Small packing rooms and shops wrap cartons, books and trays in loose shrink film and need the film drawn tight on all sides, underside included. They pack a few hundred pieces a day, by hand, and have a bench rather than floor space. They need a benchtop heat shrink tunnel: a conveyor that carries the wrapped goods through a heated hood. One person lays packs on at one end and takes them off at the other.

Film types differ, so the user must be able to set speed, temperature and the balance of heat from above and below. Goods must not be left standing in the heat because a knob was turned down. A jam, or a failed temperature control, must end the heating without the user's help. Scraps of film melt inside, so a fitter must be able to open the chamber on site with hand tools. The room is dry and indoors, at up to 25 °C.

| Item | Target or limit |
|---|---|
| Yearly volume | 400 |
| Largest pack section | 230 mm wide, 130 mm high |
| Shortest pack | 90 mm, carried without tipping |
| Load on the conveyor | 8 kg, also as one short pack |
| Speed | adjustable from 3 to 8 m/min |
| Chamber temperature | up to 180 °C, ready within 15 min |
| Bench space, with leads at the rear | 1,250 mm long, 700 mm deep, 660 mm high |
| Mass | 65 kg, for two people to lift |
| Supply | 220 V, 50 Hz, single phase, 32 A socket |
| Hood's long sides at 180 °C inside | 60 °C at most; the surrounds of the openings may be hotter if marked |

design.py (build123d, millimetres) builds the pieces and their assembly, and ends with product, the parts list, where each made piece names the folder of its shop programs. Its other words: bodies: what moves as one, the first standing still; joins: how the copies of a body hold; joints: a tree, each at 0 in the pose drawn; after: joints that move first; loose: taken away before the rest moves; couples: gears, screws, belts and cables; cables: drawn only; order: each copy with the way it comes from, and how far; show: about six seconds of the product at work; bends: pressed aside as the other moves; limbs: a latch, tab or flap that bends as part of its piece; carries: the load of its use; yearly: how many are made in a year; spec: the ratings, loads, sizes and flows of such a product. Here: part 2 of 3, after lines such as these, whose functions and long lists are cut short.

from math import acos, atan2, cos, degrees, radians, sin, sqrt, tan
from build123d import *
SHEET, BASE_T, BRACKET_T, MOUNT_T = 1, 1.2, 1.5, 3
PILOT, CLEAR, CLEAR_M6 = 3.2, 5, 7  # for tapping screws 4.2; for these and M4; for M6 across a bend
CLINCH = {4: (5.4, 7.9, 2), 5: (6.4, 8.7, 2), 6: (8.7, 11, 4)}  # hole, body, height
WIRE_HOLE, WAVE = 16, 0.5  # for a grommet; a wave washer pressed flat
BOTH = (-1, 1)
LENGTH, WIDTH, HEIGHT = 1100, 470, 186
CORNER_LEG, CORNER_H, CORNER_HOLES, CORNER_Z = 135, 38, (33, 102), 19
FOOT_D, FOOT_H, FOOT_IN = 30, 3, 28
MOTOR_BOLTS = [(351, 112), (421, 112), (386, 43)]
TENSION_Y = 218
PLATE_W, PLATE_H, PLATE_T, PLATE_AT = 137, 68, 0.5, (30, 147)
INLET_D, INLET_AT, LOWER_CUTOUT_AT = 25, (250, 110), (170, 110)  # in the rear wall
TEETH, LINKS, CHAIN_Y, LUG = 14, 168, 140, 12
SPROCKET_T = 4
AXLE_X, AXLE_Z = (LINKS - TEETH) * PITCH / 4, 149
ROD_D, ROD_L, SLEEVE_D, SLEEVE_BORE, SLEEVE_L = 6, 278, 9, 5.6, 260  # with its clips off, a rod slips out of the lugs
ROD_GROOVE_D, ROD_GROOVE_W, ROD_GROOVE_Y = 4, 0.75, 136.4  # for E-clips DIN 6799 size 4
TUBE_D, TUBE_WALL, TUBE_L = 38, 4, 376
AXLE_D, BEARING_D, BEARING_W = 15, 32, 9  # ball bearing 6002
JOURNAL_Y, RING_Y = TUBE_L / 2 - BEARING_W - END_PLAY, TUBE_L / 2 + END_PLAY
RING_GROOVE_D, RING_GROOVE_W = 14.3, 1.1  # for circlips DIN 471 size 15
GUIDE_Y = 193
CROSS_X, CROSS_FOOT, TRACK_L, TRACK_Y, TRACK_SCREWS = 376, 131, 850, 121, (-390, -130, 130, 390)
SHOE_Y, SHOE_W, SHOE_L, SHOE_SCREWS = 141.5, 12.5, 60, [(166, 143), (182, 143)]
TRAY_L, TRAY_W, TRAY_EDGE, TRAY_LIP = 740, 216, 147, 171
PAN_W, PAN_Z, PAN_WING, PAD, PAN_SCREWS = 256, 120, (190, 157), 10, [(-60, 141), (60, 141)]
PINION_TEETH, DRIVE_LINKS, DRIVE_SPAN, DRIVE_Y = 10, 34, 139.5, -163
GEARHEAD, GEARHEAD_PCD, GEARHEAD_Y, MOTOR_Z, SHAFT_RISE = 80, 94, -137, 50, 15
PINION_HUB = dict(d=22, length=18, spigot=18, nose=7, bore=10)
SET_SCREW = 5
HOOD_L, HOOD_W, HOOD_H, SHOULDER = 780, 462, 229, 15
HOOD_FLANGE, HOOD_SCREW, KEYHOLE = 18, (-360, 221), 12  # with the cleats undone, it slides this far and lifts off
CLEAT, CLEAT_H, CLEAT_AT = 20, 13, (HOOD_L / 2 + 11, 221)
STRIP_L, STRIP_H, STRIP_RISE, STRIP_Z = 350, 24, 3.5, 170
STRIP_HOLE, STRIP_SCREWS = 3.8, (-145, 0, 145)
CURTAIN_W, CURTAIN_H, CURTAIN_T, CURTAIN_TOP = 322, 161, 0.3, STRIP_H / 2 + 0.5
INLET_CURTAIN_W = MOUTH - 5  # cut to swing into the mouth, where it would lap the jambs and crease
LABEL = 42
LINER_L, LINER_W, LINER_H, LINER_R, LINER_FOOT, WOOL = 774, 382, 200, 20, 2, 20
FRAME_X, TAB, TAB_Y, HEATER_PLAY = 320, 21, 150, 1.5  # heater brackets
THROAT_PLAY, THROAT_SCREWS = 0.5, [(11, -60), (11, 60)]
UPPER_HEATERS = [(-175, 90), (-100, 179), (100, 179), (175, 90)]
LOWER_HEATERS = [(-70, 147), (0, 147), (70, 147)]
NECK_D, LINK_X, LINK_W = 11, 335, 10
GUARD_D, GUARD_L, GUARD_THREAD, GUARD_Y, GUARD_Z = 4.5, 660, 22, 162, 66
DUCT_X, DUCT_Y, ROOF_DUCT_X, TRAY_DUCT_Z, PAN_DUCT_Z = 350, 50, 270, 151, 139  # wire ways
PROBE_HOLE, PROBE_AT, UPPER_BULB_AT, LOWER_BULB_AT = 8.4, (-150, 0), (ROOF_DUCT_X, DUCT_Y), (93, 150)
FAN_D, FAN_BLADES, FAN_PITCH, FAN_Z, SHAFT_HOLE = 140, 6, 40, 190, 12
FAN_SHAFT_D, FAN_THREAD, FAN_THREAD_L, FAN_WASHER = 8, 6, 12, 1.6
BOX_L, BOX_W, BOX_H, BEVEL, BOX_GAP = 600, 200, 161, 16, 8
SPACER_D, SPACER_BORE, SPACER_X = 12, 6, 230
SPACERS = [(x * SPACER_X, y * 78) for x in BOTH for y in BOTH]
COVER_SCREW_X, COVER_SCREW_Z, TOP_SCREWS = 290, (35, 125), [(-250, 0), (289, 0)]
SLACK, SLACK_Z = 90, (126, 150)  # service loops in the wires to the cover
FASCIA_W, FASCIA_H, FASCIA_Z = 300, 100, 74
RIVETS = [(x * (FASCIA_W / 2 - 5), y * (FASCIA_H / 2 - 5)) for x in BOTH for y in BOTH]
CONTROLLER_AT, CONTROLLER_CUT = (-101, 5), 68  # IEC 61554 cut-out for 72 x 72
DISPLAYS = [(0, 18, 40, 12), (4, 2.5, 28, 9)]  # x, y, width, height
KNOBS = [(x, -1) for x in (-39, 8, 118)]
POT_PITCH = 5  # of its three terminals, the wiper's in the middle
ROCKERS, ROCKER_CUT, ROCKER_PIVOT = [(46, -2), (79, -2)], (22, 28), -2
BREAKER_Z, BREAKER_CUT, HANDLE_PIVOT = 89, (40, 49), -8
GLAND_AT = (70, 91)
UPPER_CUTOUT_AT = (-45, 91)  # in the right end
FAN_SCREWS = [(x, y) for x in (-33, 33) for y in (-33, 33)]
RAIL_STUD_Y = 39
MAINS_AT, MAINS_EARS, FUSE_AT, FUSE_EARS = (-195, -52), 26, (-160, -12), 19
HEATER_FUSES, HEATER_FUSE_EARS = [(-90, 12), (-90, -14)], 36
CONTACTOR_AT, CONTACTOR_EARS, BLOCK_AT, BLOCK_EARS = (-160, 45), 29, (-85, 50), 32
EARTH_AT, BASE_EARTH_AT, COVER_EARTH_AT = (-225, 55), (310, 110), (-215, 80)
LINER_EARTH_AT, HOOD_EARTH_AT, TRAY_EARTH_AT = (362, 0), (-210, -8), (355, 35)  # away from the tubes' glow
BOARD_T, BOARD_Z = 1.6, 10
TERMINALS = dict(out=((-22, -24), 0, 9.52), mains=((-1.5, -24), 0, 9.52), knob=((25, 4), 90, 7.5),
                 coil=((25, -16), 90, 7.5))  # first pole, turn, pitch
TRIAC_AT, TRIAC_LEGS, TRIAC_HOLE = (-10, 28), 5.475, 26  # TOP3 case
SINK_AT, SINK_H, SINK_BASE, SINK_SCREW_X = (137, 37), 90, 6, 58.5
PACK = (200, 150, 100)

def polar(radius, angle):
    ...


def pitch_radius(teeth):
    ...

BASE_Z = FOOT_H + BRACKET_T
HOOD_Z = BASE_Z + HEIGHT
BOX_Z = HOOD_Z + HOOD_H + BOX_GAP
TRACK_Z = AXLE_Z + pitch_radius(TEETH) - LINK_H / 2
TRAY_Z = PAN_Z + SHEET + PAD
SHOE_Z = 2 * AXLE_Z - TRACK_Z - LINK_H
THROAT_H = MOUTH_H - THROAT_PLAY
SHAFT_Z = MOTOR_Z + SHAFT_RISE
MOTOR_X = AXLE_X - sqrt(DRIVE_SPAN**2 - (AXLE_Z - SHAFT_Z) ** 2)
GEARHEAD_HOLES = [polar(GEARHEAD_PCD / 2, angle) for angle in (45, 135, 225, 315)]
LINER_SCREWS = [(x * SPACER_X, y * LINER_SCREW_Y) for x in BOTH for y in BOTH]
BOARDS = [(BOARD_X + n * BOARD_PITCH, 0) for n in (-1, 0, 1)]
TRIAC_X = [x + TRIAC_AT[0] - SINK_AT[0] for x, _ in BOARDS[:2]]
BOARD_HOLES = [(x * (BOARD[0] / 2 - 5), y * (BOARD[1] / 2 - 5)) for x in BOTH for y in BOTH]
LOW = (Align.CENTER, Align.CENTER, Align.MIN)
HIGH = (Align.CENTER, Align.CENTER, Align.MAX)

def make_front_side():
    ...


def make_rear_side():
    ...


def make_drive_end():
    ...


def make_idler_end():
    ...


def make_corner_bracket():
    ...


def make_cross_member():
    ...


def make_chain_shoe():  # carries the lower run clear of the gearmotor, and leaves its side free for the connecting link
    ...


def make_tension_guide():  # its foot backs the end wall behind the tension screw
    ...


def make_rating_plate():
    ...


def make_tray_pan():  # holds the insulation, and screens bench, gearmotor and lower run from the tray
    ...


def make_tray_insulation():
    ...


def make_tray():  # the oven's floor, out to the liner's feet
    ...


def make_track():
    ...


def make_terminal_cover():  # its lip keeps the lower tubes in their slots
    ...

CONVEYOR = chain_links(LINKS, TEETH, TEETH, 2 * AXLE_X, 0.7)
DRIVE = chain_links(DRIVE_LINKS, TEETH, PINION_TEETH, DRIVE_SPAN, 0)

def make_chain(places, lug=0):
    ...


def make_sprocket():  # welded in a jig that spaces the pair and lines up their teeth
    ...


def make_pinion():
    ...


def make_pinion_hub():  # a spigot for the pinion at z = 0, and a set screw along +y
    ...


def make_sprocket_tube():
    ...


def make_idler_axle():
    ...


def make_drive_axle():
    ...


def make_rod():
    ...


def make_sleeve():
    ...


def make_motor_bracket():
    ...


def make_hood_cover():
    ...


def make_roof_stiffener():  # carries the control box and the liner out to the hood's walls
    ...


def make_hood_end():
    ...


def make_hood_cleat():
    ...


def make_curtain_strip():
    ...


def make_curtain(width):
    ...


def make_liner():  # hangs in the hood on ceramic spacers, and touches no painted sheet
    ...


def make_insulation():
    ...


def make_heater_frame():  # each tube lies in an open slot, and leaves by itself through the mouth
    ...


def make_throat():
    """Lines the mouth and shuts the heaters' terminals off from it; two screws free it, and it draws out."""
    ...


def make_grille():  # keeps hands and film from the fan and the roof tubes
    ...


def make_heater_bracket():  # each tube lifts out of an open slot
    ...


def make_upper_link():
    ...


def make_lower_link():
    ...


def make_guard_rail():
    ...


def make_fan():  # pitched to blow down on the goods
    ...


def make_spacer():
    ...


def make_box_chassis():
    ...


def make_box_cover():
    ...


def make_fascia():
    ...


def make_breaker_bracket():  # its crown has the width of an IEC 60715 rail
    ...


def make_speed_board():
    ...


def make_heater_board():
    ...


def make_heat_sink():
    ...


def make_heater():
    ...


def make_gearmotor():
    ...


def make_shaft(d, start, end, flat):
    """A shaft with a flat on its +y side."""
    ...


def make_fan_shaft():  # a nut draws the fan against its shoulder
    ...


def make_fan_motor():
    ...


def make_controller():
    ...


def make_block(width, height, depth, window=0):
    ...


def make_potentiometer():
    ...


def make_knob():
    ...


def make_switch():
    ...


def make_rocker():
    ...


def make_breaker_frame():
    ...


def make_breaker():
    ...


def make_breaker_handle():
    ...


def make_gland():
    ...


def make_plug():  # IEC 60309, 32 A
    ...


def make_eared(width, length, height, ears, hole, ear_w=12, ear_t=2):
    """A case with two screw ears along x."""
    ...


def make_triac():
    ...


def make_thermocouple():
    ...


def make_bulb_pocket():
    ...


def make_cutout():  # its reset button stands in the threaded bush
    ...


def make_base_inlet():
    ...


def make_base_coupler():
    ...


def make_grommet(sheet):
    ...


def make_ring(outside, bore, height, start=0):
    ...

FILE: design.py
def make_open_ring(outside, bore, height, gap):
    with BuildPart() as ring:
        add(make_ring(outside, bore, height))
        Box(outside, gap, height, align=(Align.MAX, Align.CENTER, Align.MIN), mode=Mode.SUBTRACT)
    return ring.part


def make_nut(d, flats, height):
    with BuildPart() as nut:
        with BuildSketch():
            RegularPolygon(flats / 2, 6, major_radius=False)
            Circle(d / 2, mode=Mode.SUBTRACT)
        extrude(amount=height)
    return nut.part

def make_clinch_nut(d):
    hole, body, height = CLINCH[d]
    with BuildPart() as nut:
        add(make_ring(body, d, height))
        add(make_ring(hole, d, 0.9, -0.9))
    return nut.part


def make_weld_stud():
    with BuildPart() as stud:
        Cylinder(2, 10, align=LOW)
        Cylinder(2.75, 0.8, align=LOW)
    return stud.part


def make_cap_screw(d, length):
    with BuildPart() as screw:
        Cylinder({4: 7, 5: 8.5, 6: 10}[d] / 2, d, align=LOW)
        chamfer(screw.edges().sort_by(Axis.Z)[-1], d / 10)
        Cylinder(d / 2, length, align=HIGH)
        with BuildSketch(Plane.XY.offset(d)):
            RegularPolygon((d - 1) / 2, 6, major_radius=False)
        extrude(amount=-0.55 * d, mode=Mode.SUBTRACT)
    return screw.part


def make_pan_screw(d, length):
    head, height = {3: (5.6, 2.4), 3.5: (6.6, 2.9), 4: (8, 3.1), 4.2: (8, 3.5), 5: (9.5, 3.7), 6: (12, 4.6)}[d]
    with BuildPart() as screw:
        Cylinder(head / 2, height, align=LOW)
        fillet(screw.edges().sort_by(Axis.Z)[-1], 0.6 * height)
        Cylinder(d / 2, length, align=HIGH)
        with Locations((0, 0, height)), PolarLocations(0, 2, 0, 180):
            Box(0.8 * d, d / 6, height, mode=Mode.SUBTRACT)
    return screw.part


def make_button_screw(d, length):
    with BuildPart() as screw:
        Cone(0.95 * d, 0.45 * d, 0.55 * d, align=LOW)
        Cylinder(d / 2, length, align=HIGH)
        with BuildSketch(Plane.XY.offset(0.55 * d)):
            RegularPolygon(0.31 * d, 6, major_radius=False)
        extrude(amount=-d / 3, mode=Mode.SUBTRACT)
    return screw.part


def make_shoulder_screw():  # DIN 923 M5 x 2
    with BuildPart() as screw:
        Cylinder(2.5, 7, align=HIGH)
        Cylinder(3.5, 2, align=LOW)
        add(make_ring(11, 0, 2.7, 2))
        with Locations((0, 0, 4.7)):
            Box(11, 1.2, 1.3, align=HIGH, mode=Mode.SUBTRACT)
    return screw.part


def make_hex_bolt(d, length, flats, height):
    with BuildPart() as bolt:
        add(make_nut(d, flats, height))
        with Locations((0, 0, height)):
            Cylinder(d / 2, length + height, align=HIGH)
    return bolt.part


def make_set_screw(d, length):
    with BuildPart() as screw:
        Cylinder(d / 2, length, align=HIGH)
        with BuildSketch():
            RegularPolygon(d / 4, 6, major_radius=False)
        extrude(amount=-2.3, mode=Mode.SUBTRACT)
    return screw.part


def make_rivet(d, grip):
    with BuildPart() as rivet:
        with BuildSketch(Plane.XZ):
            with BuildLine():
                head, top = 0.87 * d, 0.6 * d
                TangentArc((0, top), (head, 0), tangent=(1, 0))
                Polyline((head, 0), (d / 2, 0), (d / 2, -grip), (head, -grip))
                TangentArc((0, -grip - top), (head, -grip), tangent=(1, 0))
                Line((0, top), (0, -grip - top))
            make_face()
        revolve(axis=Axis.Z)
    return rivet.part


# ---- Where the copies stand

UP, DOWN, FRONT, BACK, LEFT, RIGHT = (0, 0, 1), (0, 0, -1), (0, -1, 0), (0, 1, 0), (-1, 0, 0), (1, 0, 0)
BASE, HOOD, BOX = Pos(0, 0, BASE_Z), Pos(0, 0, HOOD_Z), Pos(0, 0, BOX_Z)
TURNED = [Location(), Rot(0, 0, 180)]


def facing(way, x, y, z):
    """A place whose z points this way, and whose y points up where it can."""
    return Plane((x, y, z), RIGHT if way[2] else Vector(UP).cross(Vector(way)), way).location


def out(places, z):
    return [at * Pos(0, 0, z) for at in places]


def behind(places, z):
    return [at * Pos(0, 0, -z) * Rot(180, 0, 0) for at in places]


def on(frame, points, z=0):
    return [frame * Pos(x, y, z) for x, y in points]


def both_ends(places, z):
    return [at * flip * Pos(0, 0, z) for flip in (Location(), Rot(180, 0, 0)) for at in places]


def meshing(link, centre, teeth):
    """Turns a sprocket at the centre so that its teeth stand between this link's rollers."""
    way = link.position - Vector(centre, 0)
    return Location((centre, 0), degrees(atan2(way.Y, way.X)) + 180 / teeth)


EARS = [(CONTACTOR_AT, CONTACTOR_EARS), (BLOCK_AT, BLOCK_EARS), (MAINS_AT, MAINS_EARS), (FUSE_AT, FUSE_EARS),
        *[(at, HEATER_FUSE_EARS) for at in HEATER_FUSES]]
EAR_SCREWS = [(x + s * ears, y) for (x, y), ears in EARS for s in BOTH]
STANDOFFS = [(x + u, y + v) for x, y in BOARDS for u, v in BOARD_HOLES]
SINK_SCREWS = [(SINK_AT[0] + s * SINK_SCREW_X, SINK_AT[1] + SINK_BASE / 2) for s in BOTH]

LOOP = BASE * facing(FRONT, -AXLE_X, 0, AXLE_Z)
DRIVE_LOOP = BASE * facing(FRONT, AXLE_X, DRIVE_Y, AXLE_Z) * Rot(0, 0, degrees(atan2(SHAFT_Z - AXLE_Z, MOTOR_X - AXLE_X)))
MOTOR = BASE * facing(FRONT, MOTOR_X, GEARHEAD_Y, MOTOR_Z)
PINION = BASE * facing(FRONT, MOTOR_X, DRIVE_Y, SHAFT_Z)
PINION_SEAT = PINION * Pos(0, 0, -SPROCKET_T / 2)
FAN = HOOD * Pos(0, 0, FAN_Z)
PANEL = BOX * facing(FRONT, 0, -BOX_W / 2 - SHEET, FASCIA_Z)
BREAKER = BOX * facing(LEFT, -BOX_L / 2, 0, BREAKER_Z)
GLANDS = [BOX * facing(LEFT, -BOX_L / 2, *GLAND_AT), BOX * facing(RIGHT, BOX_L / 2, *GLAND_AT)]
INLET = BASE * facing(BACK, INLET_AT[0], WIDTH / 2, INLET_AT[1])
CUTOUTS = [BOX * facing(RIGHT, BOX_L / 2 - SHEET, *UPPER_CUTOUT_AT), BASE * facing(BACK, LOWER_CUTOUT_AT[0], WIDTH / 2 - BASE_T, LOWER_CUTOUT_AT[1])]
POCKETS = [HOOD * Pos(*UPPER_BULB_AT, LINER_H), BASE * facing(RIGHT, FRAME_X + SHEET, *LOWER_BULB_AT)]
FRAMES = [HOOD * turn * Pos(FRAME_X, 0) for turn in TURNED]
AXLES = [LOOP, LOOP * Pos(2 * AXLE_X, 0)]
CORNERS = [BASE * Location((x * LENGTH / 2, y * WIDTH / 2), 90 * n) for n, (x, y) in enumerate([(-1, -1), (1, -1), (1, 1), (-1, 1)])]
CORNER_SCREWS = [at * place for at in CORNERS for hole in CORNER_HOLES
                 for place in (facing(FRONT, hole, 0, CORNER_Z), facing(LEFT, 0, hole, CORNER_Z))]
MOTOR_SCREWS = [BASE * facing(FRONT, x, -WIDTH / 2, z) for x, z in MOTOR_BOLTS]
TENSION_SCREWS = [BASE * facing(LEFT, -LENGTH / 2, s * TENSION_Y, AXLE_Z) for s in BOTH]
RODS = [LOOP * Location((link * Pos(0, LUG)).position, 90 + 90 * round(link.orientation.Z / 90)) for link in CONVEYOR[::2]]  # x outward
LOWER = [BASE * facing(RIGHT, 0, y, z) for y, z in LOWER_HEATERS]
UPPER = [HOOD * facing(RIGHT, 0, y, z) for y, z in UPPER_HEATERS]
GUARDS = [HOOD * facing(RIGHT, 0, s * GUARD_Y, GUARD_Z) for s in BOTH]
MOUTHS = [HOOD * turn * facing(LEFT, -HOOD_L / 2, 0, STRIP_Z) for turn in TURNED]
HOOD_NUTS = on(HOOD, [(HOOD_SCREW[0], s * HOOD_SCREW[1]) for s in BOTH])
CLEATS = on(HOOD, [(CLEAT_AT[0], s * CLEAT_AT[1]) for s in BOTH])
DIALS = [at * Rot(0, 0, -45) for at in on(PANEL, KNOBS)]
ROOF_DUCTS = [(s * ROOF_DUCT_X, DUCT_Y) for s in BOTH]
EARTHS = {"Box chassis-1": BOX * Pos(*EARTH_AT, SHEET),
          "Box cover-1": BOX * facing(FRONT, COVER_EARTH_AT[0], BOX_W / 2 - SHEET, COVER_EARTH_AT[1]),
          "Liner-1": HOOD * facing(DOWN, *LINER_EARTH_AT, LINER_H - SHEET),
          "Hood cover-1": HOOD * Pos(*HOOD_EARTH_AT, HOOD_H),
          "Rear side-1": BASE * facing(FRONT, BASE_EARTH_AT[0], WIDTH / 2 - BASE_T, BASE_EARTH_AT[1]),
          "Tray-1": BASE * Pos(*TRAY_EARTH_AT, TRAY_Z + SHEET)}
COVER_SCREWS = [*[BOX * facing(BACK, s * COVER_SCREW_X, BOX_W / 2, z) for s in BOTH for z in COVER_SCREW_Z], *on(BOX, TOP_SCREWS, BOX_H)]
RAIL_STUDS = [BOX * facing(RIGHT, SHEET - BOX_L / 2, s * RAIL_STUD_Y, BREAKER_Z) for s in BOTH]
HUB_SCREW = PINION_SEAT * facing(BACK, 0, 0, -PINION_HUB["length"] / 2)
PLUG = Pos(0, WIDTH / 2 + 70, 30) * Rot(0, 90, 0)

AT = {
    "Front side": [BASE],
    "Rear side": [BASE],
    "Idler end": [BASE * Pos(-LENGTH / 2, 0)],
    "Drive end": [BASE * TURNED[1] * Pos(-LENGTH / 2, 0)],
    "Cross member": [BASE * turn * Pos(CROSS_X, 0) for turn in TURNED],
    "Chain shoe": [BASE * turn * Pos(x, 0, SHOE_Z) for turn in TURNED for x in (CROSS_X - MOUNT_T, -CROSS_X)],
    "Shoe screw": [BASE * turn * facing(LEFT, CROSS_X - MOUNT_T, s * y, z) for turn in TURNED for s in BOTH for y, z in SHOE_SCREWS],
    "Tension guide": [BASE * Pos(BASE_T - LENGTH / 2, 0, AXLE_Z) * Rot(a, 0, 0) * Pos(0, GUIDE_Y) for a in (0, 180)],
    "Base nut": behind(CORNER_SCREWS + CLEATS, BASE_T),
    "Corner bracket": CORNERS,
    "Corner screw": out(CORNER_SCREWS, BRACKET_T),
    "Foot": [at * Pos(FOOT_IN, FOOT_IN, -BRACKET_T) for at in CORNERS],
    "Rating plate": [BASE * facing(FRONT, PLATE_AT[0], -WIDTH / 2, PLATE_AT[1])],
    "Tray pan": [BASE],
    "Tray screw": [BASE * turn * facing(LEFT, CROSS_X - SHEET, y, z) for turn in TURNED for y, z in PAN_SCREWS],
    "Tray insulation": [BASE],
    "Tray": [BASE],
    "Tray grommet": [BASE * facing(BACK, s * DUCT_X, width / 2, z) for width, z in ((TRAY_W, TRAY_DUCT_Z), (PAN_W, PAN_DUCT_Z)) for s in BOTH],

    "Heater bracket": [BASE * turn * Pos(FRAME_X, 0) for turn in TURNED],
    "Lower heater": LOWER,
    "Lower link": [BASE * turn * facing(RIGHT, LINK_X, 0, 0) for turn in TURNED],
    "Lower link washer": both_ends(LOWER, LINK_X + SHEET),
    "Lower link nut": both_ends(LOWER, LINK_X + SHEET + WAVE),
    "Track": [BASE * turn * Pos(0, 0, TRACK_Z) for turn in TURNED],
    "Terminal cover": [BASE * turn * Pos(0, 0, TRACK_Z) for turn in TURNED],
    "Track screw": [BASE * Pos(x, s * TRACK_Y, TRACK_Z + SHEET * (abs(x) > FRAME_X)) for x in TRACK_SCREWS for s in BOTH],
    "Base inlet": [INLET],
    "Inlet nut": behind([INLET], BASE_T),
    "Base coupler": out([INLET], 15),
    "Idler axle": AXLES[:1],
    "Drive axle": AXLES[1:],
    "Sprocket tube": AXLES,
    "Sprocket": [*[LOOP * meshing(CONVEYOR[n], x, TEETH) * Pos(0, 0, s * CHAIN_Y)
                   for n, x in ((2, 0), (2 + LINKS // 2, 2 * AXLE_X)) for s in BOTH], DRIVE_LOOP * meshing(DRIVE[2], 0, TEETH)],
    "Bearing outer": both_ends(AXLES, TUBE_L / 2 - BEARING_W),
    "Bearing inner": both_ends(AXLES, TUBE_L / 2 - BEARING_W),
    "Circlip": both_ends(AXLES, RING_Y),
    "Axle washer": both_ends(AXLES[1:], WIDTH / 2),
    "Axle bolt": both_ends(AXLES[1:], WIDTH / 2 + 1.5),
    "Tension washer": TENSION_SCREWS,
    "Tension screw": out(TENSION_SCREWS, 1.6),
    "Front chain": [LOOP * Pos(0, 0, CHAIN_Y)],
    "Rear chain": [LOOP * Pos(0, 0, -CHAIN_Y)],
    "Rod": RODS,
    "Sleeve": RODS,
    "Rod clip": both_ends(RODS, ROD_GROOVE_Y),
    "Motor bracket": [BASE],
    "Motor nut": behind(MOTOR_SCREWS, BASE_T + MOUNT_T),
    "Motor washer": MOTOR_SCREWS,
    "Motor lock washer": out(MOTOR_SCREWS, 1.6),
    "Motor screw": out(MOTOR_SCREWS, 1.6 + WAVE),
    "Gearmotor": [MOTOR],
    "Gearmotor shaft": [MOTOR * Pos(0, SHAFT_RISE)],
    "Gearhead washer": [MOTOR * Pos(hole.X, hole.Y, MOUNT_T) for hole in GEARHEAD_HOLES],
    "Gearhead screw": [MOTOR * Pos(hole.X, hole.Y, MOUNT_T + WAVE) for hole in GEARHEAD_HOLES],
    "Pinion hub": [PINION_SEAT],
    "Pinion": [DRIVE_LOOP * meshing(DRIVE[DRIVE_LINKS // 2 + 3], DRIVE_SPAN, PINION_TEETH)],
    "Set screw": out([HUB_SCREW], PINION_HUB["bore"] / 2 + 9),
    "Set screw nut": out([HUB_SCREW], PINION_HUB["d"] / 2),
    "Drive chain": [DRIVE_LOOP],
    "Liner": [HOOD],
    "Liner screw": behind(on(HOOD, LINER_SCREWS, LINER_H), SHEET),
    "Liner spacer": on(HOOD, LINER_SCREWS, LINER_H),
    "Liner nut": on(HOOD, LINER_SCREWS, LINER_H + WOOL + SHEET),
    "Heater frame": FRAMES,
    "Frame nut": [at for frame in FRAMES for at in on(frame, THROAT_SCREWS, THROAT_H + 2 * SHEET)],
    "Grille": out([HOOD], THROAT_H),
    "Throat": FRAMES,
    "Frame screw": behind([at for frame in FRAMES for at in on(frame, THROAT_SCREWS, THROAT_H)], SHEET),
    "Upper heater": UPPER,
    "Upper link": [HOOD * turn * facing(RIGHT, LINK_X, 0, 0) for turn in TURNED],
    "Upper link washer": both_ends(UPPER, LINK_X + SHEET),
    "Upper link nut": both_ends(UPPER, LINK_X + SHEET + WAVE),
    "Guard rail": GUARDS,
    "Inner guard nut": both_ends(GUARDS, FRAME_X - 4.7),
    "Outer guard nut": both_ends(GUARDS, FRAME_X + SHEET),
    "Thermocouple": on(HOOD, [PROBE_AT], LINER_H),
    "Thermocouple nut": behind(on(HOOD, [PROBE_AT], LINER_H), SHEET),
    "Bulb pocket": POCKETS,
    "Pocket nut": behind(POCKETS, SHEET),
    "Thermal cut-out": CUTOUTS[:1],
    "Lower thermal cut-out": CUTOUTS[1:],
    "Cut-out nut": [at * Pos(0, 0, wall) for at, wall in zip(CUTOUTS, (SHEET, BASE_T))],
    "Liner grommet": on(HOOD, [(s * DUCT_X, DUCT_Y) for s in BOTH], LINER_H),
    "Insulation": [HOOD],
    "Hood cover": [HOOD],
    "Roof stiffener": on(HOOD, [(s * SPACER_X, 0) for s in BOTH], HOOD_H - SHEET),
    "Hood end": [HOOD * turn * Pos(-HOOD_L / 2, 0) for turn in TURNED],
    "Hood cleat": on(HOOD, [(HOOD_L / 2, s * CLEAT_AT[1]) for s in BOTH]),
    "Cleat screw": out(CLEATS, BRACKET_T),
    "Hood nut": out(HOOD_NUTS, SHEET),
    "Hood screw": behind(HOOD_NUTS, 0),
    "Roof nut": behind(on(HOOD, SPACERS, HOOD_H), SHEET),
    "Roof grommet": on(HOOD, ROOF_DUCTS, HOOD_H),
    "Curtain": MOUTHS[1:],
    "Inlet curtain": MOUTHS[:1],
    "Curtain strip": out(MOUTHS, CURTAIN_T),
    "Strip screw": [at * Pos(x, 0, CURTAIN_T + STRIP_RISE + 0.92) for at in MOUTHS for x in STRIP_SCREWS],
    "Warning label": [MOUTHS[0] * Pos(0, STRIP_H / 2 + 2 + LABEL / 2, 0.2)],
    "Fan": [FAN],
    "Fan washer": [FAN * Pos(0, 0, z) for z in (SHEET, -FAN_WASHER)],
    "Fan nut": behind([FAN], FAN_WASHER),
    "Fan motor": [BOX * Pos(0, 0, SHEET)],
    "Fan shaft": [BOX * Pos(0, 0, SHEET) * Rot(0, 180, 0)],
    "Fan motor nut": behind(on(BOX, FAN_SCREWS), 0),
    "Fan motor washer": on(BOX, FAN_SCREWS, SHEET + 3),
    "Fan motor screw": on(BOX, FAN_SCREWS, SHEET + 3 + WAVE),
    "Spacer": on(BOX, SPACERS, -BOX_GAP),
    "Box screw": on(BOX, SPACERS, SHEET),
    "Box chassis": [BOX],
    "Box grommet": on(BOX, ROOF_DUCTS, SHEET),
    "Box cover": [BOX],
    "Cover nut": behind(COVER_SCREWS, 2 * SHEET),
    "Cover screw": COVER_SCREWS,
    "Fascia": [PANEL],
    "Rivet": on(PANEL, RIVETS),
    "Controller": on(PANEL, [CONTROLLER_AT]),
    "Red display": on(PANEL * Pos(*CONTROLLER_AT), [DISPLAYS[0][:2]], 9),
    "Green display": on(PANEL * Pos(*CONTROLLER_AT), [DISPLAYS[1][:2]], 9),
    "Controller clip": on(PANEL, [CONTROLLER_AT], -2 * SHEET),
    "Potentiometer": on(PANEL, KNOBS, -2 * SHEET),
    "Potentiometer nut": on(PANEL, KNOBS),
    "Potentiometer shaft": [at * Rot(0, 0, 180) for at in DIALS],
    "Knob": DIALS,
    "Knob cap": out(DIALS, 18.5),
    "Knob screw": [at * facing(FRONT, 0, -8, 11) for at in DIALS],
    "Switch": on(PANEL, ROCKERS),
    "Heat rocker": on(PANEL, ROCKERS[:1], ROCKER_PIVOT),
    "Conveyor rocker": on(PANEL, ROCKERS[1:], ROCKER_PIVOT),
    "Breaker frame": [BREAKER],
    "Breaker": [BREAKER],
    "Breaker handle": [BREAKER * Pos(0, HANDLE_PIVOT, 1)],
    "Breaker bracket": [BOX * Pos(SHEET - BOX_L / 2, 0, BREAKER_Z)],
    "Bracket stud": RAIL_STUDS,
    "Bracket washer": out(RAIL_STUDS, BRACKET_T),
    "Bracket nut": out(RAIL_STUDS, BRACKET_T + 1),
    "Gland": GLANDS,
    "Gland nut": behind(GLANDS, SHEET),
    "Plug": [PLUG],
    "Contactor": on(BOX, [CONTACTOR_AT], SHEET),
    "Terminal block": [BOX * Pos(*BLOCK_AT, SHEET)],
    "Fuse holder": on(BOX, [FUSE_AT], SHEET),
    "Heater fuse": on(BOX, HEATER_FUSES, SHEET),
    "Mains block": on(BOX, [MAINS_AT], SHEET),
    "Ear nut": behind(on(BOX, EAR_SCREWS), 0),
    "Ear screw": on(BOX, EAR_SCREWS, SHEET + 2),
    "Earth stud": [at * Pos(0, 0, -BASE_T if "side" in sheet else -SHEET) for sheet, at in EARTHS.items()],
    "Earth nut": [at * Pos(0, 0, z) for at in EARTHS.values() for z in (1, 6.7)],
    "Earth washer": [at * Pos(0, 0, z) for at in EARTHS.values() for z in (0, 5.7)],
    "Standoff": on(BOX, STANDOFFS),
    "Board screw": on(BOX, STANDOFFS, BOARD_Z + BOARD_T),
    "Heater board": on(BOX, BOARDS[:2], BOARD_Z),
    "Speed board": on(BOX, BOARDS[2:], BOARD_Z),
    "Triac": on(BOX * Pos(*TRIAC_AT), BOARDS[:2], BOARD_Z),
    "Triac screw": [BOX * facing(FRONT, SINK_AT[0] + x, SINK_AT[1] - 1.5, BOARD_Z + TRIAC_HOLE) for x in TRIAC_X],
    "Heat sink": on(BOX, [SINK_AT], SHEET),
    "Sink screw": behind(on(BOX, SINK_SCREWS), 0),
    "Pack": [BASE * Pos(0, 0, AXLE_Z + pitch_radius(TEETH) + LUG + SLEEVE_D / 2 + PACK[2])],
}


def copies(name, piece):
    return [at * piece for at in AT[name]]


if __name__ == "__main__":
    assembly = Compound(children=[
        *copies("Front side", make_front_side()),  # Front side
        *copies("Rear side", make_rear_side()),  # Rear side
        *copies("Idler end", make_idler_end()),  # Idler end
        *copies("Drive end", make_drive_end()),  # Drive end
        *copies("Cross member", make_cross_member()),  # Cross member
        *copies("Chain shoe", make_chain_shoe()),  # Chain shoe
        *copies("Shoe screw", make_pan_screw(4.2, 9.5)),  # Shoe screw
        *copies("Tension guide", make_tension_guide()),  # Tension guide
        *copies("Base nut", make_clinch_nut(6)),  # Base nut
        *copies("Corner bracket", make_corner_bracket()),  # Corner bracket
        *copies("Corner screw", make_pan_screw(6, 8)),  # Corner screw
        *copies("Foot", make_ring(FOOT_D, 0, FOOT_H, -FOOT_H)),  # Foot
        *copies("Rating plate", make_rating_plate()),  # Rating plate
        *copies("Tray pan", make_tray_pan()),  # Tray pan
        *copies("Tray insulation", make_tray_insulation()),  # Tray insulation
        *copies("Tray", make_tray()),  # Tray
        *copies("Tray grommet", make_grommet(SHEET)),  # Tray grommet
        *copies("Heater bracket", make_heater_bracket()),  # Heater bracket
        *copies("Tray screw", make_pan_screw(4.2, 9.5)),  # Tray screw
        *copies("Lower heater", make_heater()),  # Lower heater
        *copies("Lower link", make_lower_link()),  # Lower link
        *copies("Lower link washer", make_ring(9, 4.2, WAVE)),  # Lower link washer
        *copies("Lower link nut", make_nut(4, 7, 3.2)),  # Lower link nut
        *copies("Track", make_track()),  # Track
        *copies("Terminal cover", make_terminal_cover()),  # Terminal cover
        *copies("Track screw", make_pan_screw(4.2, 9.5)),  # Track screw
        *copies("Base inlet", make_base_inlet()),  # Base inlet
        *copies("Inlet nut", make_nut(INLET_D, 32, 5)),  # Inlet nut
        *copies("Base coupler", make_base_coupler()),  # Base coupler
        *copies("Idler axle", make_idler_axle()),  # Idler axle
        *copies("Drive axle", make_drive_axle()),  # Drive axle
        *copies("Sprocket tube", make_sprocket_tube()),  # Sprocket tube
        *copies("Sprocket", make_sprocket()),  # Sprocket
        *copies("Bearing outer", make_ring(BEARING_D, 20.9, BEARING_W)),  # Bearing outer
        *copies("Bearing inner", make_ring(20.4, AXLE_D, BEARING_W)),  # Bearing inner
        *copies("Circlip", make_open_ring(18.6, RING_GROOVE_D, 1, 2)),  # Circlip
        *copies("Axle washer", make_ring(20, 8.4, 1.5)),  # Axle washer
        *copies("Axle bolt", make_hex_bolt(8, 20, 13, 5.3)),  # Axle bolt
        *copies("Tension washer", make_ring(12, 6.4, 1.6)),  # Tension washer
        *copies("Tension screw", make_cap_screw(6, 80)),  # Tension screw
        *copies("Front chain", make_chain(CONVEYOR, lug=-1)),  # Front chain
        *copies("Rear chain", make_chain(CONVEYOR, lug=1)),  # Rear chain
        *copies("Rod", make_rod()),  # Rod
        *copies("Sleeve", make_sleeve()),  # Sleeve
        *copies("Rod clip", make_open_ring(9, ROD_GROOVE_D, 0.7, 3.3)),  # Rod clip
        *copies("Motor bracket", make_motor_bracket()),  # Motor bracket
        *copies("Motor nut", make_clinch_nut(6)),  # Motor nut
        *copies("Motor washer", make_ring(12, 6.4, 1.6)),  # Motor washer
        *copies("Motor lock washer", make_ring(12, 6.4, WAVE)),  # Motor lock washer
        *copies("Motor screw", make_cap_screw(6, 12)),  # Motor screw
        *copies("Gearmotor", make_gearmotor()),  # Gearmotor
        *copies("Gearmotor shaft", make_shaft(PINION_HUB["bore"], -5, 32, 25)),  # Gearmotor shaft
        *copies("Gearhead washer", make_ring(10, 5.3, WAVE)),  # Gearhead washer
        *copies("Gearhead screw", make_cap_screw(5, 12)),  # Gearhead screw
        *copies("Pinion hub", make_pinion_hub()),  # Pinion hub
        *copies("Pinion", make_pinion()),  # Pinion
        *copies("Set screw", make_set_screw(SET_SCREW, 10)),  # Set screw
        *copies("Set screw nut", make_nut(SET_SCREW, 8, 2.5)),  # Set screw nut
        *copies("Drive chain", make_chain(DRIVE)),  # Drive chain
        *copies("Liner", make_liner()),  # Liner
        *copies("Liner screw", make_pan_screw(5, 25)),  # Liner screw
        *copies("Liner spacer", make_ring(SPACER_D, SPACER_BORE, WOOL)),  # Liner spacer
        *copies("Liner nut", make_clinch_nut(5)),  # Liner nut
        *copies("Heater frame", make_heater_frame()),  # Heater frame
        *copies("Frame nut", make_clinch_nut(4)),  # Frame nut
        *copies("Grille", make_grille()),  # Grille
        *copies("Throat", make_throat()),  # Throat
        *copies("Frame screw", make_button_screw(4, 6)),  # Frame screw
        *copies("Upper heater", make_heater()),  # Upper heater
        *copies("Upper link", make_upper_link()),  # Upper link
        *copies("Upper link washer", make_ring(9, 4.2, WAVE)),  # Upper link washer
        *copies("Upper link nut", make_nut(4, 7, 3.2)),  # Upper link nut
        *copies("Guard rail", make_guard_rail()),  # Guard rail
        *copies("Inner guard nut", make_nut(5, 8, 4.7)),  # Inner guard nut
        *copies("Outer guard nut", make_nut(5, 8, 4.7)),  # Outer guard nut
        *copies("Thermocouple", make_thermocouple()),  # Thermocouple
        *copies("Thermocouple nut", make_nut(8, 13, 4)),  # Thermocouple nut
        *copies("Bulb pocket", make_bulb_pocket()),  # Bulb pocket
        *copies("Pocket nut", make_nut(8, 13, 4)),  # Pocket nut
        *copies("Thermal cut-out", make_cutout()),  # Thermal cut-out
        *copies("Lower thermal cut-out", make_cutout()),  # Lower thermal cut-out
        *copies("Cut-out nut", make_nut(10, 16, 5)),  # Cut-out nut
        *copies("Liner grommet", make_grommet(SHEET)),  # Liner grommet
        *copies("Insulation", make_insulation()),  # Insulation
        *copies("Hood cover", make_hood_cover()),  # Hood cover
        *copies("Roof stiffener", make_roof_stiffener()),  # Roof stiffener
        *copies("Hood end", make_hood_end()),  # Hood end
        *copies("Hood cleat", make_hood_cleat()),  # Hood cleat
        *copies("Cleat screw", make_cap_screw(6, 8)),  # Cleat screw
        *copies("Hood nut", make_clinch_nut(5)),  # Hood nut
        *copies("Hood screw", make_shoulder_screw()),  # Hood screw
        *copies("Roof nut", make_clinch_nut(5)),  # Roof nut
        *copies("Roof grommet", make_grommet(SHEET)),  # Roof grommet
        *copies("Curtain", make_curtain(CURTAIN_W)),  # Curtain

        *copies("Inlet curtain", make_curtain(INLET_CURTAIN_W)),  # Inlet curtain
        *copies("Curtain strip", make_curtain_strip()),  # Curtain strip
        *copies("Strip screw", make_pan_screw(3.5, 9.5)),  # Strip screw
        *copies("Warning label", make_block(LABEL, LABEL, 0.2)),  # Warning label
        *copies("Fan", make_fan()),  # Fan
        *copies("Fan washer", make_ring(12, 6.4, FAN_WASHER)),  # Fan washer
        *copies("Fan nut", make_nut(FAN_THREAD, 10, 6)),  # Fan nut
        *copies("Fan motor", make_fan_motor()),  # Fan motor
        *copies("Fan shaft", make_fan_shaft()),  # Fan shaft
        *copies("Fan motor nut", make_clinch_nut(5)),  # Fan motor nut
        *copies("Fan motor washer", make_ring(10, 5.3, WAVE)),  # Fan motor washer
        *copies("Fan motor screw", make_pan_screw(5, 8)),  # Fan motor screw
        *copies("Spacer", make_spacer()),  # Spacer
        *copies("Box screw", make_pan_screw(5, 12)),  # Box screw
        *copies("Box chassis", make_box_chassis()),  # Box chassis
        *copies("Box grommet", make_grommet(SHEET)),  # Box grommet
        *copies("Box cover", make_box_cover()),  # Box cover
        *copies("Cover nut", make_clinch_nut(4)),  # Cover nut
        *copies("Cover screw", make_pan_screw(4, 6)),  # Cover screw
        *copies("Fascia", make_fascia()),  # Fascia
        *copies("Rivet", make_rivet(3, 2 * SHEET)),  # Rivet
        *copies("Controller", make_controller()),  # Controller
        *copies("Red display", make_block(*DISPLAYS[0][2:], 1)),  # Red display
        *copies("Green display", make_block(*DISPLAYS[1][2:], 1)),  # Green display
        *copies("Controller clip", make_block(76, 76, 8, window=67)),  # Controller clip
        *copies("Potentiometer", make_potentiometer()),  # Potentiometer
        *copies("Potentiometer nut", make_nut(8, 13, 4)),  # Potentiometer nut
        *copies("Potentiometer shaft", make_shaft(6, -2, 15, 8)),  # Potentiometer shaft
        *copies("Knob", make_knob()),  # Knob
        *copies("Knob cap", make_ring(16, 0, 0.8)),  # Knob cap
        *copies("Knob screw", make_set_screw(3, 6)),  # Knob screw
        *copies("Switch", make_switch()),  # Switch
        *copies("Heat rocker", make_rocker()),  # Heat rocker
        *copies("Conveyor rocker", make_rocker()),  # Conveyor rocker
        *copies("Breaker frame", make_breaker_frame()),  # Breaker frame
        *copies("Breaker", make_breaker()),  # Breaker
        *copies("Breaker handle", make_breaker_handle()),  # Breaker handle
        *copies("Breaker bracket", make_breaker_bracket()),  # Breaker bracket
        *copies("Bracket stud", make_weld_stud()),  # Bracket stud
        *copies("Bracket washer", make_ring(12, 4.3, 1)),  # Bracket washer
        *copies("Bracket nut", make_nut(4, 7, 5)),  # Bracket nut
        *copies("Gland", make_gland()),  # Gland
        *copies("Gland nut", make_nut(20, 26, 6)),  # Gland nut
        *copies("Plug", make_plug()),  # Plug
        *copies("Contactor", make_eared(45, 75, 85, CONTACTOR_EARS, CLEAR)),  # Contactor
        *copies("Terminal block", make_eared(52, 30, 18, BLOCK_EARS, CLEAR)),  # Terminal block
        *copies("Fuse holder", make_eared(26, 14, 16, FUSE_EARS, CLEAR)),  # Fuse holder
        *copies("Heater fuse", make_eared(60, 20, 45, HEATER_FUSE_EARS, CLEAR)),  # Heater fuse
        *copies("Mains block", make_eared(40, 30, 22, MAINS_EARS, CLEAR)),  # Mains block
        *copies("Ear nut", make_clinch_nut(4)),  # Ear nut
        *copies("Ear screw", make_pan_screw(4, 6)),  # Ear screw
        *copies("Earth stud", make_ring(5, 0, 16)),  # Earth stud
        *copies("Earth nut", make_nut(5, 8, 4.7)),  # Earth nut
        *copies("Earth washer", make_ring(10, 5.3, 1)),  # Earth washer
        *copies("Standoff", make_ring(4.2, 3, BOARD_Z)),  # Standoff
        *copies("Board screw", make_pan_screw(3, 6)),  # Board screw
        *copies("Heater board", make_heater_board()),  # Heater board
        *copies("Speed board", make_speed_board()),  # Speed board
        *copies("Triac", make_triac()),  # Triac
        *copies("Triac screw", make_cap_screw(4, 8)),  # Triac screw
        *copies("Heat sink", make_heat_sink()),  # Heat sink
        *copies("Sink screw", make_pan_screw(3, 8)),  # Sink screw
        *copies("Pack", make_block(*PACK)),  # Pack
    ])


# ---- Wiring

BROWN, BLUE, EARTH, WHITE = "brown plastic", "blue plastic", "green yellow plastic", "white rubber"


def point(frame, x=0, y=0, z=0):
    return (frame * Pos(x, y, z)).position


def wire(finish, d, *points, bend=10):
    """Straight runs from point to point, rounded at the corners."""
    through = []
    for a, b in zip(points, points[1:]):
        way = (b - a).normalized()
        cut = way * min(bend, (b - a).length / 2.5)
        through += [["frame", a + cut if through else a, way], ["frame", b if b is points[-1] else b - cut, way]]
    return {"d": d, "finish": finish, "through": through}


def lead(finish, d, start, *rest):
    """A wire from a terminal to another; a terminal is its point and the way into free air."""
    return wire(finish, d, *start, *rest[:-1], *rest[-1][::-1])


def terminal(frame, x, y, z, clear):
    return [point(frame, x, y, z), point(frame, x, y, z + clear)]


def screw_terminals(first, pitch):
    """Both poles of a board's terminal, whose mouths face -y."""
    return [[point(first, n * pitch, -reach, BOARD_T + 6) for reach in (4, 16)] for n in (0, 1)]


def into_hood(end, n):
    """The way of the nth wire through the box's floor and the hood's roof, at one end."""
    lane = polar(3.6, 51 * n)
    return [point(BOX, end * ROOF_DUCT_X, DUCT_Y, z) + lane for z in (45, 6, -BOX_GAP - 3)]


def under_stiffener(end, y):
    """Inward under a roof stiffener, pressed into the insulation."""
    return [point(HOOD, end * (SPACER_X + x), y, z) for x, z in ((30, 224), (17, 218), (-17, 218), (-30, 224))]


def to_upper(end, n=0):
    return [point(HOOD, end * x, DUCT_Y - 3.5 * n, z) for x, z in ((300, 224), (DUCT_X - 8, 224), (DUCT_X, 212), (DUCT_X, 192))]


def to_lower(end, n=0):
    """The way of the nth wire from the rear wall through pan and tray, at one end."""
    way = [(215, PAN_DUCT_Z), (PAN_W / 2 - 5, PAN_DUCT_Z), (TRAY_W / 2 + 5, TRAY_DUCT_Z), (TRAY_W / 2 - 7, TRAY_DUCT_Z)]
    return [point(BASE, end * DUCT_X + 3.2 * n, y, z) for y, z in way]


def to_motor(n):
    return [point(BASE, DUCT_X + 3 * n, 190, 70), terminal(MOTOR, 14 * n - 14, 0, -160, -30)]


def over(x, y):
    return point(BOX, x, y, 120)


def slack(x, y):
    """A loop under the roof, so that the cover lifts clear and lies behind the box with its wires on."""
    end, (low, high) = x - SLACK if x > 0 else x + SLACK, SLACK_Z
    return [point(BOX, u, y, z) for u, z in ((x, low), (end, low), (end, high), (x, high))]


CORD_END, LEAD_END = [terminal(at, 0, 0, -14, -12) for at in GLANDS]
POLES = [terminal(INLET, at.X, at.Y, -18, -14) for at in (polar(7, 72 * n) for n in range(5))]
CORD_L, CORD_N, TAIL_L, TAIL_N = [terminal(AT["Mains block"][0], x, y, 22, 30) for y in (-8, 8) for x in (-10, 10)]
MAINS_IN = [[point(BREAKER, x, y, -30) for y in (40, 52)] for x in (9, -9)]
LIVE, NEUTRAL = [[point(BREAKER, x, y, -30) for y in (-40, -62)] for x in (9, -9)]
NEUTRALS = [terminal(AT["Terminal block"][0], x, y, 18, 40) for x in (-18, -6, 6, 18) for y in (-8, 8)]
POLE_IN, POLE_OUT, COIL_A, COIL_B = [terminal(AT["Contactor"][0], x, y, 85, 20) for x in (-12, 14) for y in (-28, 28)]
HEAT_SWITCH, RUN_SWITCH = [[terminal(at, x, y, -29, -18) for x, y in ((-6, -6), (-6, 6), (6, 6))] for at in AT["Switch"]]
CONTROL_L, CONTROL_N, RELAY_IN, RELAY_OUT, *PROBE_IN = [terminal(AT["Controller"][0], x, y, -70, -12)
                                                        for x, y in ((25, 24), (25, 12), (25, 0), (25, -12), (-25, 12), (-25, 0))]
FUSE_IN, FUSE_OUT = [terminal(AT["Fuse holder"][0], x, 0, 16, 15) for x in (-10, 10)]
UPPER_FUSE, LOWER_FUSE = [[terminal(at, x, 0, 45, 15) for x in (-24, 24)] for at in AT["Heater fuse"]]
UPPER_CUTOUT, LOWER_CUTOUT = [[terminal(at, x, y, -34, -12) for x, y in ((-12, 0), (12, 0), (0, 14))] for at in CUTOUTS]
UPPER_BULB, LOWER_BULB = [terminal(at, 0, 0, -33, 55) for at in POCKETS]
FAN_LEADS = [terminal(AT["Fan motor"][0], x, 20, 80, 20) for x in (-8, 8)]
# Each knob is wired at its wiper and its clockwise end: turned to the right, it gives more heat or speed.
KNOB_LEADS = [[[point(at, x, -18, -6), point(at, x, -24, -25)] for x in (0, POT_PITCH)] for at in AT["Potentiometer"]]
UPPER_BOARD, LOWER_BOARD, SPEED = [{name: screw_terminals(at * Location(first, turn), pitch) for name, (first, turn, pitch) in TERMINALS.items()}
                                   for at in on(BOX, BOARDS, BOARD_Z)]
CHASSIS_LUG, COVER_LUG, LINER_LUG, HOOD_LUG, BASE_LUG, TRAY_LUG = [[point(at, 4, 0, 6), point(at, 10, 0, 13)] for at in EARTHS.values()]
CORD = [(-352, GLAND_AT[0], GLAND_AT[1]), (-364, 135, 62), (-358, 250, -16), (-300, 295, -220), (-180, 305, 30 - BOX_Z)]
LEAD = [(352, *GLAND_AT), (364, 135, 62), (340, 270, -10), (INLET_AT[0], 370, -180)]

CABLES = [
    # The cord, 3 x 4 mm2, ends on the mains block; the breaker's tails are tightened before it is bolted in.
    wire("black rubber", 12, CORD_END[0], point(GLANDS[0], z=25), *[point(BOX, *p) for p in CORD], point(PLUG), bend=100),
    lead(BROWN, 4, CORD_END, over(-230, 0), CORD_L),
    lead(BLUE, 4, CORD_END, over(-220, 10), CORD_N),
    lead(BROWN, 4, TAIL_L, point(BOX, -230, -25, 145), MAINS_IN[0]),
    lead(BLUE, 4, TAIL_N, point(BOX, -225, 5, 145), MAINS_IN[1]),
    # One lead, 5 x 1.5 mm2, feeds the base; with it unplugged, hood and control box lift off as one.
    wire("black rubber", 12, LEAD_END[0], point(GLANDS[1], z=25), *[point(BOX, *p) for p in LEAD], point(INLET, z=135), point(INLET, z=60), bend=100),
    # Cover, hood, liner and base each have their own earth wire from the chassis; the base's stud serves tray and gearmotor.
    lead(EARTH, 4, CORD_END, point(BOX, -225, 62, 50), CHASSIS_LUG),
    lead(EARTH, 3, CHASSIS_LUG, point(BOX, -200, 60, 60), *slack(-205, 68), COVER_LUG),
    lead(EARTH, 3, CHASSIS_LUG, point(BOX, -205, 20, 40), HOOD_LUG),
    lead(EARTH, 3, CHASSIS_LUG, point(BOX, -200, 60, 110), over(-100, 85), over(230, 85), *into_hood(1, 3), *to_upper(1, 1),
         point(HOOD, DUCT_X + 20, 25, 182), LINER_LUG),
    lead(EARTH, 3, CHASSIS_LUG, point(BOX, -200, 64, 110), over(-100, 89), over(230, 89), LEAD_END),
    lead(EARTH, 3, POLES[0], BASE_LUG),
    lead(EARTH, 3, BASE_LUG, *to_lower(1, 1), TRAY_LUG),
    lead(EARTH, 2, BASE_LUG, *to_motor(2)),
    lead(BROWN, 4, LIVE, point(BOX, -262, -48, 40), over(-225, -40), POLE_IN),
    lead(BLUE, 4, NEUTRAL, point(BOX, -262, 44, 40), over(-215, 30), over(-120, 42), NEUTRALS[0]),
    # Behind the fuse, the green rocker feeds fan, speed board and amber rocker: with it off there is no heat.
    lead(BROWN, 3, POLE_IN, over(-180, 0), FUSE_IN),
    lead(BROWN, 2, FUSE_OUT, over(-155, -20), over(-60, -10), over(60, -45), RUN_SWITCH[0]),
    lead(BROWN, 2, RUN_SWITCH[1], *slack(40, -30), FAN_LEADS[1]),
    lead(BROWN, 2, RUN_SWITCH[1], *slack(245, -50), SPEED["mains"][1]),
    lead(BROWN, 2, RUN_SWITCH[1], HEAT_SWITCH[0]),
    lead(BROWN, 2, HEAT_SWITCH[1], over(0, -40), CONTROL_L),
    lead(BLUE, 2, NEUTRALS[2], *slack(-85, 10), CONTROL_N),
    lead(BLUE, 2, NEUTRALS[4], over(-45, 30), FAN_LEADS[0]),
    lead(BLUE, 2, NEUTRALS[2], over(-40, 42), over(236, -50), SPEED["mains"][0]),
    lead(BLUE, 2, NEUTRALS[4], over(-30, 0), *slack(40, -40), HEAT_SWITCH[2]),
    lead(BLUE, 2, HEAT_SWITCH[2], RUN_SWITCH[2]),
    # The controller's relay closes the contactor, from behind the gearmotor's fuse: a jam that blows it ends the heat.
    lead(BROWN, 2, SPEED["coil"][1], over(276, -8), over(-66, -12), RELAY_IN),
    lead(BROWN, 2, RELAY_OUT, *slack(-110, -5), COIL_A),
    lead(BLUE, 2, COIL_B, over(-60, 25), over(272, -14), SPEED["coil"][0]),
    *[lead(WHITE, 1.5, PROBE_IN[n], *slack(-200, 20 + 3 * n), *into_hood(-1, n + 2), *under_stiffener(-1, 30 + 5 * n),
           terminal(AT["Thermocouple"][0], 0, 2 * n - 1, 14, 10)) for n in (0, 1)],
    # Each bank has its fuse, its board and its cut-out, which opens even if contactor and triac stick.
    *[lead(BROWN, 4, POLE_OUT, over(-125, 40), fuse[0]) for fuse in (UPPER_FUSE, LOWER_FUSE)],
    *[lead(BROWN, 3, fuse[1], over(-50, 0), over(x + 8, -48), bank["mains"][1])
      for fuse, (x, _), bank in zip((UPPER_FUSE, LOWER_FUSE), BOARDS, (UPPER_BOARD, LOWER_BOARD))],
    *[lead(BLUE, 3, NEUTRALS[n], over(-40, 48), over(x, -48), bank["mains"][0]) for n, (x, _), bank in zip((6, 7), BOARDS, (UPPER_BOARD, LOWER_BOARD))],
    lead(WHITE, 3, UPPER_BOARD["out"][0], over(60, -44), over(225, -57), UPPER_CUTOUT[0]),
    lead(WHITE, 3, UPPER_CUTOUT[1], point(BOX, 255, 25, 80), *into_hood(1, 5), *to_upper(1), terminal(UPPER[2], 4, 0, LINK_X + SHEET, 12)),
    lead(WHITE, 3, UPPER_BOARD["out"][1], over(70, -44), over(50, 76), over(-210, 76), *into_hood(-1, 4), *to_upper(-1),
         terminal(UPPER[2], 4, 0, -LINK_X - SHEET, -12)),
    *[lead(WHITE, 3, LOWER_BOARD["out"][n], over(138 + 10 * n, -44), over(250, 20 + 4 * n), LEAD_END) for n in (0, 1)],
    lead(WHITE, 3, POLES[1], point(BASE, 215, 186, 110), LOWER_CUTOUT[0]),
    lead(WHITE, 3, LOWER_CUTOUT[1], point(BASE, 200, 178, 130), *to_lower(1), terminal(LOWER[2], 4, 0, LINK_X + SHEET, 10)),
    lead(WHITE, 3, POLES[2], point(BASE, 220, 215, PAN_DUCT_Z), *to_lower(-1), terminal(LOWER[2], 4, 0, -LINK_X - SHEET, -10)),
    # The cut-outs' capillaries; their bulbs slide into the pockets.
    lead("copper", 1.5, UPPER_CUTOUT[2], point(BOX, 260, 30, 100), point(BOX, *UPPER_BULB_AT, 60), UPPER_BULB),
    lead("copper", 1.5, LOWER_CUTOUT[2], point(BASE, 210, 182, 136), *to_lower(1, -1), LOWER_BULB),
    *[lead("red plastic", 1.5, KNOB_LEADS[k][n], over(KNOBS[k][0], -60 + 3 * n), over(BOARDS[k][0] + 40, 8 * n), unit["knob"][n])
      for k, unit in enumerate((UPPER_BOARD, LOWER_BOARD, SPEED)) for n in (0, 1)],
    *[lead(WHITE, 2, SPEED["out"][n], over(216 + 10 * n, -44), over(254, 30 + 3 * n), LEAD_END) for n in (0, 1)],
    *[lead(WHITE, 2, POLES[3 + n], *to_motor(n)) for n in (0, 1)],
]


# ---- The product

def made(material, finish, *names, **words):
    return {name: {"folder": name.lower().replace(" ", "_"), "material": material, "finish": finish, **words} for name in names}


def bought(what, *names, **words):
    return {name: {"bought": what, **words} for name in names}


def thread(d, pitch, start, end, male=True, x=0, y=0):
    return {"male": male, "d": d, "pitch": pitch, "from": [x, y, start], "to": [x, y, end]}


def every(*names):
    return [f"{name}-{n + 1}" for name in names for n in range(len(AT[name]))]


def pairs(first, second, how):
    """Joins each copy of the first piece to a copy of the second, in turn."""
    others = every(second) if isinstance(second, str) else second
    return [[copy, others[n % len(others)], how] for n, copy in enumerate(every(first))]


def named(what):
    """A list of copies, all copies of a piece, or one copy or group."""
    return what if isinstance(what, list) else every(what) if what in AT else [what]


def put(what, way=UP, travel=250):
    return {"put": named(what), "from": way, "travel": travel}


def route(what, *path):
    return {"put": named(what), "path": path}


def wound(what):
    return {"put": named(what), "in_place": "wound"}


def by_way(name, axis):
    """The copies of a piece, by the way that one of their own axes points."""
    ways = {}
    for copy, at in zip(every(name), AT[name]):
        ways.setdefault(tuple(round(v, 4) for v in getattr(at, axis).direction), []).append(copy)
    return ways


def drive(name, travel=20):
    """Puts each copy in along its own axis."""
    return [put(names, way, travel) for way, names in by_way(name, "z_axis").items()]


def group(name, *steps):
    return {"group": name, "steps": list(steps)}


def hinge(name, at, axis, **words):
    return {"name": name, "type": "hinge", "on": "frame", "moves": name, "at": at.position, "axis": axis, **words}


def earth_steps(n):
    """A stud goes in from behind its sheet; washers and nuts follow from the front."""
    way = AT["Earth stud"][n - 1].z_axis.direction
    return [put(f"Earth stud-{n}", -way, 20), *[put(f"Earth {piece}-{k}", way, 20) for k in (2 * n - 1, 2 * n) for piece in ("washer", "nut")]]


def roller_steps(n, axle_name, sprockets):
    front, back = n, n + 2
    return group(f"roller {n}", put(f"Sprocket tube-{n}"), *[put(f"Sprocket-{k}", way, 80) for k, way in sprockets],
                 put(axle_name, FRONT, 460),
                 put([f"Bearing outer-{front}", f"Bearing inner-{front}"], FRONT, 70),
                 put([f"Bearing outer-{back}", f"Bearing inner-{back}"], BACK, 70),
                 put(f"Circlip-{front}", FRONT, 60), put(f"Circlip-{back}", BACK, 60))


POWDER, ZINC, STAINLESS, BLACK = "#4b4c50 paint", "zinc steel", "stainless steel", "black plastic"
PIECES = {
    **made("steel DC01", POWDER, "Front side", "Rear side", "Idler end", "Drive end", "Cross member", "Tension guide",
           "Corner bracket", "Hood cover", "Roof stiffener", "Hood end", "Hood cleat", "Curtain strip", "Box chassis", "Box cover"),
    **made("galvanised steel DX51D", ZINC, "Breaker bracket", "Tray pan"),
    **made("stainless steel 430", STAINLESS, "Tray", "Track", "Chain shoe", "Heater bracket", "Terminal cover", "Liner", "Heater frame",
           "Throat", "Grille"),
    **made("stainless steel 304", STAINLESS, "Guard rail", threads=[thread(5, 0.8, s * GUARD_L / 2, s * (GUARD_L / 2 - GUARD_THREAD)) for s in BOTH]),
    **made("mild steel S235", ZINC, "Sprocket tube", "Sprocket", "Pinion", "Pinion hub", "Motor bracket", "Fan", "Spacer"),
    **made("steel C45", ZINC, "Idler axle", "Drive axle"),
    **made("free-cutting steel 11SMnPb30", ZINC, "Rod"),
    **made("silicone", "#f2f1ee plastic", "Sleeve"),
    **made("brass C260", "brass", "Upper link", "Lower link"),
    **made("felt", "#e6d9a0 felt", "Insulation", "Tray insulation"),  # glass fibre needle felt
    **made("fabric", "#dcb08e fabric", "Curtain", "Inlet curtain"),  # PTFE-coated glass cloth
    **made("aluminium 5052-H32", "#a3acba aluminium", "Fascia"),
    **made("aluminium 5052-H32", "black paint", "Rating plate"),
    **made("aluminium 6063-T6", "aluminium", "Heat sink"),
    **made("FR4", "green plastic", "Heater board", "Speed board"),
    **bought("CLINCH M6", "Base nut", "Motor nut"),
    **bought("CLINCH M5", "Hood nut", "Roof nut", "Liner nut", "Fan motor nut"),
    **bought("CLINCH M4", "Frame nut", "Cover nut", "Ear nut"),
    **bought("STANDOFF M3x10", "Standoff"),
    **bought("STUD M5x16", "Earth stud"),
    **bought("ISO7045 M6x8", "Corner screw", finish=ZINC),
    **bought("ISO7045 M5x12", "Box screw"),
    **bought("ISO7045 M5x8", "Fan motor screw"),
    **bought("ISO7045 M5x25", "Liner screw"),
    **bought("ISO7380 M4x6", "Frame screw"),
    **bought("ISO4762 M4x8", "Triac screw"),
    **bought("ISO7045 M3x8", "Sink screw"),
    **bought("ISO7045 M3x6", "Board screw"),
    **bought("TAPPING 4.2x9.5", "Tray screw", "Track screw", "Shoe screw"),
    **bought("ISO7045 M4x6", "Cover screw", "Ear screw"),
    **bought("weld stud ISO 13918 M4 x 10", "Bracket stud", finish="steel", material="mild steel S235", threads=[thread(4, 0.7, 10, 1.5)]),
    **bought("washer 4.3 x 12 x 1", "Bracket washer", finish=ZINC, material="steel"),
    **bought("TAPPING 3.5x9.5", "Strip screw", finish=ZINC),
    **bought("cap screw DIN 912 M6 x 80, full thread, with locking patch", "Tension screw", finish="blackened steel", material="steel",
             threads=[thread(6, 1, 0, -80)]),
    **bought("ISO4762 M6x12", "Motor screw", finish="blackened steel"),
    **bought("ISO4762 M6x8", "Cleat screw", finish="blackened steel"),
    **bought("ISO4762 M5x12", "Gearhead screw"),
    **bought("shoulder screw DIN 923 M5 x 2", "Hood screw", finish=ZINC, material="steel", threads=[thread(5, 0.8, 0, -7)]),
    **bought("ISO4017 M8x20", "Axle bolt", finish=ZINC),
